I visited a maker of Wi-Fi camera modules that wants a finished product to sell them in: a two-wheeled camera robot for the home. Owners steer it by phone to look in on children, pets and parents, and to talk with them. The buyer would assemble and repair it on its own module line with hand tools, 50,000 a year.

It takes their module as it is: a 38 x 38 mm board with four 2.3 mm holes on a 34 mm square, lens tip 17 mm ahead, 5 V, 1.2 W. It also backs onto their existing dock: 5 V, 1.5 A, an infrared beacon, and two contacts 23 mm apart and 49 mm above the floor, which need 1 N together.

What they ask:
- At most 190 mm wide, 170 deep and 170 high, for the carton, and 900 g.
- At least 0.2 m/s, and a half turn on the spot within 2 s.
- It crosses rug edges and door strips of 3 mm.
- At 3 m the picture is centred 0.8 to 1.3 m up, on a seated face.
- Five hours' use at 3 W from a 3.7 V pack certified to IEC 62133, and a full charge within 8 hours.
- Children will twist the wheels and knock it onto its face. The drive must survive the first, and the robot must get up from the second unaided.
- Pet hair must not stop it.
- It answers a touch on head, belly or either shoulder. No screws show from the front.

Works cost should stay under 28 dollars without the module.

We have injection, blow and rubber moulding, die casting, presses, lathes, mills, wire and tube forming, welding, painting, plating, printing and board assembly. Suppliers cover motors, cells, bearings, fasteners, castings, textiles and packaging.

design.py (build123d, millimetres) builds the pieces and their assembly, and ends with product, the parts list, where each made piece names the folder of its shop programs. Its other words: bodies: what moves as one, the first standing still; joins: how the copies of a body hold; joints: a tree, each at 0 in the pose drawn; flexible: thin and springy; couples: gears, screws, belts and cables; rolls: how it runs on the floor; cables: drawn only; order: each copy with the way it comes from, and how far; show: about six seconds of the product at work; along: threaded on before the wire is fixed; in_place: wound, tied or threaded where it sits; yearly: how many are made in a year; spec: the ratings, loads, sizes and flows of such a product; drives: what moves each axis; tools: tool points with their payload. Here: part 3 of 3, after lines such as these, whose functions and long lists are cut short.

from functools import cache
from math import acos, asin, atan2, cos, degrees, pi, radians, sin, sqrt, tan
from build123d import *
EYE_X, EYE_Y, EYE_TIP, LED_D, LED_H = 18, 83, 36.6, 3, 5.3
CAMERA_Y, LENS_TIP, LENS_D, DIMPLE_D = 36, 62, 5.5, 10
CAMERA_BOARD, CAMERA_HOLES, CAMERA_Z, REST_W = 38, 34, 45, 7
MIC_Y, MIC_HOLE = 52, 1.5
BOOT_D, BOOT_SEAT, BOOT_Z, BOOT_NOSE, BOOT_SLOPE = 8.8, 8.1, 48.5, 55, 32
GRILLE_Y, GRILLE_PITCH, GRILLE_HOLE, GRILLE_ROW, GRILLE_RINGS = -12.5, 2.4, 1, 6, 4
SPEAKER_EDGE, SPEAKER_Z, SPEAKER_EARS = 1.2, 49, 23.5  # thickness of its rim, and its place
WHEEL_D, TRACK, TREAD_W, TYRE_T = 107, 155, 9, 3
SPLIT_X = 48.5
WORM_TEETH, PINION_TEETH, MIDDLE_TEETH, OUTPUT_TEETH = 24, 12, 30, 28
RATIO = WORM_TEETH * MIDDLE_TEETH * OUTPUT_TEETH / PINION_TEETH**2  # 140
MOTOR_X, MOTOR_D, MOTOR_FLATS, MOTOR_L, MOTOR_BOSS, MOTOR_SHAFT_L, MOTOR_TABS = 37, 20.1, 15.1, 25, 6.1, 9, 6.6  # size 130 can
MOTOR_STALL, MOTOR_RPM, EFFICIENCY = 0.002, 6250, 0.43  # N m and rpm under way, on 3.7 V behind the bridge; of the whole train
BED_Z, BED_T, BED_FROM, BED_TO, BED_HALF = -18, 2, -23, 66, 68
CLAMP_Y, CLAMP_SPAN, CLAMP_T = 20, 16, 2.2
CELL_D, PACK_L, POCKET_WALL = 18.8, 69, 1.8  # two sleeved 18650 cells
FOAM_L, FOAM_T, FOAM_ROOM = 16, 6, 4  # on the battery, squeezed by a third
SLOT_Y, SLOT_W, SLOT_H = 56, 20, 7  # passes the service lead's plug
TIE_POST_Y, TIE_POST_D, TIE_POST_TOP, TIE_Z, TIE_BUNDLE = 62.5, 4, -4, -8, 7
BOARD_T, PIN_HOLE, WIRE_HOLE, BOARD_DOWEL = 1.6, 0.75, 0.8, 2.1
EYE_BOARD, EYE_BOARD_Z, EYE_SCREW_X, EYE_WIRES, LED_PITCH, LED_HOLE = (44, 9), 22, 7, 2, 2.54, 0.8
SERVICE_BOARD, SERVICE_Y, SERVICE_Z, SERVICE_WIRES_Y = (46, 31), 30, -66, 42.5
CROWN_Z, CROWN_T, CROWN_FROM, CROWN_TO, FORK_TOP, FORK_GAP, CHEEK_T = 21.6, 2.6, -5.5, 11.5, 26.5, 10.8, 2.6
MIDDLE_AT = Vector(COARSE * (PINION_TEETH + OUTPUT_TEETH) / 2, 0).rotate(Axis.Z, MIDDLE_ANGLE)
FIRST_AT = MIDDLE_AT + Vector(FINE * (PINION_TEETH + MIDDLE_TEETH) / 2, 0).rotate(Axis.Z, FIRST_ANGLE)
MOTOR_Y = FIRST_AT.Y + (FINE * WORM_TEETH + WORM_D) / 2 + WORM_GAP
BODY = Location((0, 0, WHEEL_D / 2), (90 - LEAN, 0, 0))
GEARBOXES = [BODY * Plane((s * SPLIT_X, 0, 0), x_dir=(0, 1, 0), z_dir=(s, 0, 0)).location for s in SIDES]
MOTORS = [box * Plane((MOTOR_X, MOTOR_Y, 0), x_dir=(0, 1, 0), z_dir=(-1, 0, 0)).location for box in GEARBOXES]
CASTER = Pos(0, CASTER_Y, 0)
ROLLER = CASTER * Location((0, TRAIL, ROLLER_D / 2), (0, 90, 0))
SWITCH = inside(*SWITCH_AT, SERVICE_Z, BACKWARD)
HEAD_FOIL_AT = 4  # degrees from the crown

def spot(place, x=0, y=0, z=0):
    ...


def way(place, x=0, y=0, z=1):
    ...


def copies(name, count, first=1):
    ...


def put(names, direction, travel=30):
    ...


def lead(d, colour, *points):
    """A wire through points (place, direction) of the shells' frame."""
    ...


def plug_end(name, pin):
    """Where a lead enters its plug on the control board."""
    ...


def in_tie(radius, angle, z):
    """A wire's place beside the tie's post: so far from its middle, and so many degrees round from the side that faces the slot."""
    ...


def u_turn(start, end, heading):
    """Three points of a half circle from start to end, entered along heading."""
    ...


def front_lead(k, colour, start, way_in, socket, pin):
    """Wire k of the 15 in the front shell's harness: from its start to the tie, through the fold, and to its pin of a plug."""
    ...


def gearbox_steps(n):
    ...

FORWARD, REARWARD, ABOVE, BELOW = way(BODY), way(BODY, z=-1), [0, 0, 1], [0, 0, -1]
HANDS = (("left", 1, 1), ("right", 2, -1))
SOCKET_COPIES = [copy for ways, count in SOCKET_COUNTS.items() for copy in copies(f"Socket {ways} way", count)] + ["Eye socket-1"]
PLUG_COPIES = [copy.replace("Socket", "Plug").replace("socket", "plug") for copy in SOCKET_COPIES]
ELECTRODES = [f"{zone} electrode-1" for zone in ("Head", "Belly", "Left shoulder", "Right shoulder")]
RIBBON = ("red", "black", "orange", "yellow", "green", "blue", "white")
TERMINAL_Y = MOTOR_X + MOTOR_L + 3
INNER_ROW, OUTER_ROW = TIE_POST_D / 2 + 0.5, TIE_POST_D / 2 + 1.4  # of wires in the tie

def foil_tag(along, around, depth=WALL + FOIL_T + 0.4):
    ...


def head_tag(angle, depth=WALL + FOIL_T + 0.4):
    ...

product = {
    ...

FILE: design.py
    "joins": [
        ["Visor-1", "Front shell-1", "stake"],
        ["Infrared window-1", "Rear shell-1", "glue"],
        ["Microphone boot-1", "Front shell-1", "press"],
        ["Microphone can-1", "Microphone boot-1", "press"],
        ["Speaker pad-1", "Speaker retainer-1", "glue"],
        ["Camera lens-1", "Camera board-1", "glue"],  # the module comes with its lens holder screwed on and its focus locked with glue
        ["Battery pad-1", "Battery strap-1", "glue"],
        ["Cable tie-1", "Chassis-1", "tie"],
        ["Cable tie-2", "Front shell-1", "tie"],
        *[[copy, "Rear shell-1", "press"] for copy in copies("Tail weight", 2)],
        ["Caster stem-1", "Caster fork-1", "press"],
        ["Caster axle-1", "Caster fork-1", "press"],
        ["Power switch-1", "Service board-1", "solder"],
        ["Aerial-1", "Front shell-1", "glue"],
        *[[copy, "Front shell-1", "glue"] for copy in ELECTRODES],
        *[[copy, "Control board-1", "solder"] for copy in SOCKET_COPIES],
        *[[plug, socket, "press"] for plug, socket in zip(PLUG_COPIES, SOCKET_COPIES)],  # a friction lock that a hand undoes
        *[[f"{a}-{n}", f"{b}-{n}", how] for n in (1, 2) for a, b, how in (("Tyre", "Wheel", "overmould"), ("Wheel cap", "Wheel", "snap"), ("Output gear", "Wheel shaft", "press"),
                                                                          ("Worm", "Motor shaft", "press"), ("Bush", "Gear case", "press"))],
        *[[f"Bush-{n + 2}", f"Gear cover-{n}", "press"] for n in (1, 2)],
        *[join for n in (1, 2) for join in ([f"Eye LED-{n}", "Eye board-1", "solder"], [f"Charging strip-{n}", "Service board-1", "solder"],
                                            [f"Motor capacitor-{n}", f"Motor-{n}", "solder"], [f"Clamp pad-{n}", f"Gearbox clamp-{n}", "glue"])],
        *[[copy, "Chassis-1", "glue"] for copy in copies("Gearbox pad", 4)],
        *[[f"Wheel screw-{n}", f"Wheel shaft-{n}", "glue"] for n in (1, 2)],  # a removable thread lock
    ],
    "joints": [
        *[{"name": f"{hand} {name}", "type": "hinge", "on": "body", "moves": f"{hand} {name}", "at": spot(GEARBOXES[n - 1], *at), "axis": [1, 0, 0]}
          for hand, n, _ in HANDS for name, at in (("wheel", (0, 0, TRACK / 2 - SPLIT_X)), ("middle gear", MIDDLE_AT), ("worm gear", FIRST_AT))],
        *[{"name": f"{hand} rotor", "type": "hinge", "on": "body", "moves": f"{hand} rotor", "at": spot(MOTORS[n - 1]), "axis": way(MOTORS[n - 1])} for hand, n, _ in HANDS],
        {"name": "caster swivel", "type": "hinge", "on": "body", "moves": "caster", "at": spot(CASTER, z=FORK_TOP), "axis": ABOVE},
        {"name": "caster roller", "type": "hinge", "on": "caster", "moves": "roller", "at": spot(ROLLER), "axis": [1, 0, 0]},
        {"name": "power switch", "type": "slide", "on": "body", "moves": "switch lever", "at": spot(SWITCH), "axis": way(SWITCH, 1, 0, 0), "range": [0, 2]},
    ],
    "couples": [couple for hand, n, s in HANDS for couple in (
        {"follows": f"{hand} middle gear", "drive": f"{hand} wheel", "ratio": -OUTPUT_TEETH / PINION_TEETH, "between": [f"Middle gear-{n}", f"Output gear-{n}"]},
        {"follows": f"{hand} worm gear", "drive": f"{hand} middle gear", "ratio": -MIDDLE_TEETH / PINION_TEETH, "between": [f"Worm gear-{n}", f"Middle gear-{n}"]},
        {"follows": f"{hand} rotor", "drive": f"{hand} worm gear", "ratio": -s * WORM_TEETH, "between": [f"Worm-{n}", f"Worm gear-{n}"]})],
    # Through 140:1 a wheel gives 0.12 N m at stall, and 44 rpm (250 mm/s) on the level. The worm holds the robot when it stands.
    # Its weight keeps the caster down with 0.13 N m; astern the two wheels together are held to 0.08 N m. Speed is ramped at 1 m/s2, and eased off when the body pitches.
    "drives": [{"joint": f"{hand} wheel", "by": [f"Motor-{n}", f"Motor shaft-{n}"], "rated": 0.04, "peak": round(MOTOR_STALL * RATIO * EFFICIENCY, 2), "speed": round(6 * MOTOR_RPM / RATIO)} for hand, n, _ in HANDS],
    "tools": [{"on": "Camera lens-1", "at": spot(BODY, 0, CAMERA_Y, LENS_TIP), "payload_kg": 0}],
    "rolls": {"along": [0, -1, 0], "wheels": [["left wheel", "Tyre-1"], ["right wheel", "Tyre-2"], ["caster roller", "Caster roller-1"]]},
    # Rails: dock 5 V 1.5 A, from the charging strips, with a suppressor diode across them, through the service lead. One Schottky diode feeds the TP4056 charger (0.8 A, ended at 0.08 A or by the
    #   pack's thermistor), and two more side by side the robot, while two transistors take the pack off the load;
    #   battery 3.7 V, 2 A at most, through a resettable fuse, those transistors, and two more that the power switch turns on;
    #   3.0 V 50 mA for the AVR32DA28 controller and the LIS3DH tilt sensor; 5 V 0.3 A from an MT3608 step-up converter for the camera module alone.
    #   When the pack is down to 3.3 V the controller shuts the camera down, cuts the converter's supply and sleeps until the dock is there.
    # Motors (0.68 A at stall on a full pack): the two bridges of a DRV8833 (from 2.7 V, 1.5 A each), two wires each. Each has its own shunt, which holds it
    #   to 0.27 A astern, and on which the controller reads the load and cuts a stall after a second. Both are wired alike, and the board reverses the left one:
    #   red is on the terminal that, as plus, turns the worm anticlockwise, seen from its free end.
    # Speaker: PAM8302 amplifier, 0.44 W at most, two wires. Eyes: a transistor on the battery rail, two wires in a plug of their own series. Touch: four inputs of the controller, a wire each.
    # Camera lead: 5 V, two grounds, serial both ways, audio, reset. Microphone and aerial go straight to the camera module.
    # Service lead: dock, ground, switched 3.0 V, two infrared receivers, reset, switch. There are no brakes, encoders or stop button.
    # The 3 W leave through the shells, and warm the air inside by about 8 K.
    # Motor and service leads are tied to a post of the chassis. The front shell's leads are tied to a post of its own, which takes their pull, and run on
    #   in one fold across the belly: it is long enough for that shell to lie open on the bench, belly to belly with the rear one.
    # A dab of silicone lies beside each solder joint; it is not drawn, nor are the small plugs at the camera module
    "cables": [
        *[lead(1.2, colour, ((PACK_L / 2 - 1.5, CLAMP_Y + 1.3 * (k - 1), BED_Z - FOAM_ROOM), (0, 0, 1)),
               *u_turn((PACK_L / 2 - 1.5, CLAMP_Y + 1.3 * (k - 1), 4 - k), (*plug_end("battery", k)[0][:2], 4 - k), (0, 0, 1)), plug_end("battery", k))
          for k, colour in enumerate(("red", "black", "white"))],
        *[lead(0.9, colour, ((s * SPLIT_X, TERMINAL_Y, s * (MOTOR_Y + tab * MOTOR_TABS)), (-s, 1, 0)), ((s * (SPLIT_X - 5), TERMINAL_Y + 1.6, s * (MOTOR_Y + tab * MOTOR_TABS)), (-s, 0, 0)),
               ((s * 34, TERMINAL_Y + 1.6, s * (MOTOR_Y + tab * MOTOR_TABS)), (-s, 0, 0)),
               ((s * 8, 62 - k, BED_Z + 2), (-s, 0, 0)), in_tie(INNER_ROW, s * (66 - 22 * k), TIE_Z - 2), in_tie(INNER_ROW, s * (66 - 22 * k), TIE_Z + 3),
               ((s * (10 + k), 54, 9), (s, -1, 0)), plug_end(f"{hand} motor", k))
          for hand, _, s in HANDS for k, (tab, colour) in enumerate(((1, "red"), (-1, "black")))],
        *[lead(0.9, colour, ((2 * k - 6, SERVICE_WIRES_Y, SERVICE_Z + BOARD_T), (0, 0, 1)), ((k - 3, SLOT_Y + 1.5, BED_Z - 3), (0, 0, 1)),
               *(in_tie(*((INNER_ROW, 11 * (k - 3)) if k % 2 else (OUTER_ROW, 8 * (k - 3))), TIE_Z + z) for z in (-2, 3)),
               ((1.6 * (k - 3), 53, 8), (0, -1, 0)), plug_end("service", k)) for k, colour in enumerate(RIBBON)],
        *[front_lead(k, colour, ((3.2 * k - 1.6, GRILLE_Y - 11.3, SPEAKER_Z - 4.3), (0, 0, -1)), [((k - 5, -15, 37), (-1, 3, 0)), ((k - 15, 4, 41), (-1, 2, 1)), ((-24, 10 - k, 51), (-1, 0, 1))], "speaker", k)
          for k, colour in enumerate(("red", "black"))],
        *[front_lead(2 + k, colour, ((2 * k - 1, EYE_Y, EYE_BOARD_Z - BOARD_T), (0, 0, -1)), [((k - 7, 77, 13), (-1, -1, 0)), ((k - 24, 63, 28), (-1, -2, 3)), ((k - 30, 38, 48), (0, -3, 1))], "eyes", k)
          for k, colour in enumerate(("blue", "black"))],
        front_lead(4, "yellow", (foil_tag(-45, 53), (1, -1, -1)), [((-38, 38, 42), (1, -2, 1))], "touch", 0),
        front_lead(5, "yellow", (head_tag(HEAD_FOIL_AT + 7), (0, -1, -1)), [((-12, 80, 7), (-1, -1, 0)), ((-25, 63, 26), (-1, -2, 3)), ((-31, 38, 46), (0, -3, 1))], "touch", 1),
        front_lead(6, "yellow", (foil_tag(-4, 0), (0, 0, -1)), [((-14, 11, 55), (-1, 0, 0))], "touch", 2),

        front_lead(7, "yellow", (foil_tag(45, 53), (-1, -1, -1)), [((33, 32, 38), (-1, -2, 0)), ((8, 11, 43), (-1, 0, 0)), ((-18, 11, 48), (-3, 0, 1))], "touch", 3),
        *[front_lead(8 + k, colour, ((2 * k - 6, CAMERA_Y - 15, CAMERA_Z - BOARD_T - 5), (0, 0, -1)), [((k - 14, 20, 32 - k / 2), (-1, 0, 0)), ((-27, 14 - k / 2, 42 - k / 2), (-1, -2, 3))], "camera", k)
          for k, colour in enumerate(RIBBON)],
        *[lead(0.6, colour, ((2.2 * k - 1.1, MIC_Y, BOOT_Z - 0.2), (1, 3, -2)), ((2 * k + 4, MIC_Y + 6, CAMERA_Z - 5), (1, 0, -3)),
               ((2 * k + 7, MIC_Y + 2, CAMERA_Z - 9.5), (0, -1, 0)), ((2 * k + 8, CAMERA_Y + 14, CAMERA_Z - BOARD_T - 4), (0, 0, 1))) for k, colour in enumerate(("red", "black"))],
        lead(1.1, "black", (foil_tag(24, 14.5), (0, 0, -1)), *u_turn((26, CAMERA_Y, 40), (10, CAMERA_Y + 2, 40), (0, 0, -1)), ((10, CAMERA_Y + 2, CAMERA_Z - BOARD_T - 2.2), (0, 0, 1))),
    ],
    "order": [
        {"put": ["Rear shell-1"]},
        put("Infrared window-1", REARWARD),
        put(copies("Tail weight", 2), FORWARD, 90),
        {"group": "service board", "steps": [{"put": ["Service board-1"]}, put(["Power switch-1", "Power switch lever-1"], REARWARD), put(copies("Charging strip", 2), REARWARD)]},
        put("@service board", FORWARD, 100),
        put(copies("Service board screw", 2), FORWARD, 100),
        put("Caster socket-1", BELOW, 25),
        {"group": "caster", "steps": [{"put": ["Caster fork-1"]}, put("Caster stem-1", BELOW), put("Caster roller-1", BELOW), put("Caster axle-1", [1, 0, 0])]},
        put("@caster", BELOW, 40),
        put("Caster washer-1", ABOVE, 8),
        put("Caster clip-1", [-1, 0, 0], 10),
        put("Chassis-1", FORWARD, 90),
        put(copies("Chassis screw", 4), FORWARD, 70),
        put(copies("Gearbox pad", 4), FORWARD, 50),
        *[step for n in (1, 2) for step in (
            *gearbox_steps(n),
            put(f"@gearbox {n}", FORWARD, 90),
            {"group": f"clamp {n}", "steps": [{"put": [f"Gearbox clamp-{n}"]}, put(f"Clamp pad-{n}", REARWARD)]},
            put(f"@clamp {n}", FORWARD, 45))],
        put(copies("Clamp screw", 6), FORWARD, 50),
        put("Battery-1", FORWARD, 90),
        {"group": "strap", "steps": [{"put": ["Battery strap-1"]}, put("Battery pad-1", REARWARD)]},
        put("@strap", FORWARD, 50),
        put(copies("Strap screw", 2), FORWARD, 50),
        {"group": "control board", "steps": [{"put": ["Control board-1"]}, put(SOCKET_COPIES, FORWARD)]},
        put("@control board", FORWARD, 50),
        put(copies("Control board screw", 4), FORWARD, 50),
        {"put": ["Cable tie-1"], "in_place": "tied"},
        {"group": "eyes", "steps": [{"put": ["Eye board-1"]}, put(copies("Eye LED", 2), FORWARD)]},
        {"group": "microphone", "steps": [{"put": ["Microphone boot-1"]}, put([f"Microphone {part}-1" for part in ("can", "cloth", "board", "terminals")], REARWARD)]},
        {"group": "retainer", "steps": [{"put": ["Speaker retainer-1"]}, put("Speaker pad-1", FORWARD)]},
        {"group": "front", "steps": [
            {"put": ["Front shell-1"]},
            put("Visor-1", FORWARD, 40),
            put([*ELECTRODES, "Aerial-1"], REARWARD, 70),
            put("@eyes", REARWARD, 45),
            put(copies("Eye board screw", 2), REARWARD),
            put("@microphone", REARWARD, 60),
            put(["Camera board-1", "Camera lens-1"], REARWARD, 70),
            put(copies("Camera screw", 2), REARWARD, 55),
            put("Speaker mesh-1", REARWARD, 55),
            put([f"Speaker {part}-1" for part in ("basket", "cone", "gasket", "terminals")], REARWARD, 55),
            put("@retainer", REARWARD, 55),
            put(copies("Speaker screw", 2), REARWARD, 55),
            {"put": ["Cable tie-2"], "in_place": "tied"}]},
        put(PLUG_COPIES, FORWARD, 40),  # the battery's last; the front shell lies open on the bench, belly to belly with the rear one
        put("@front", FORWARD, 70),
        put(copies("Shell screw", 6), REARWARD, 85),
        *[step for _, n, s in HANDS for step in (
            put(f"Wheel hub-{n}", [s, 0, 0]),
            {"group": f"wheel {n}", "steps": [{"put": [f"Wheel-{n}"]}, {"put": [f"Tyre-{n}"], "in_place": "poured"}]},  # shot on in its mould
            put(f"@wheel {n}", [s, 0, 0]),
            put(f"Wheel keeper-{n}", [s, 0, 0], 15),
            put(f"Wheel washer-{n}", [s, 0, 0], 15),
            put(f"Wheel screw-{n}", [s, 0, 0], 15),
            put(f"Wheel cap-{n}", [s, 0, 0], 20))],
    ],
    "show": [
        {"light": True, "seconds": 0.5},
        {"move": {"roll": 400}, "seconds": 2},
        {"move": {"roll": 380, "caster swivel": 180}, "seconds": 0.8},
        {"move": {"roll": -40}, "seconds": 2.2},
        {"move": {"roll": 0, "caster swivel": 360}, "seconds": 0.8},
    ],
    "spec": {"size": [172, 150, 153], "grams": 700, "volts": 3.7, "watts": 3, "run_hours": 5},
}
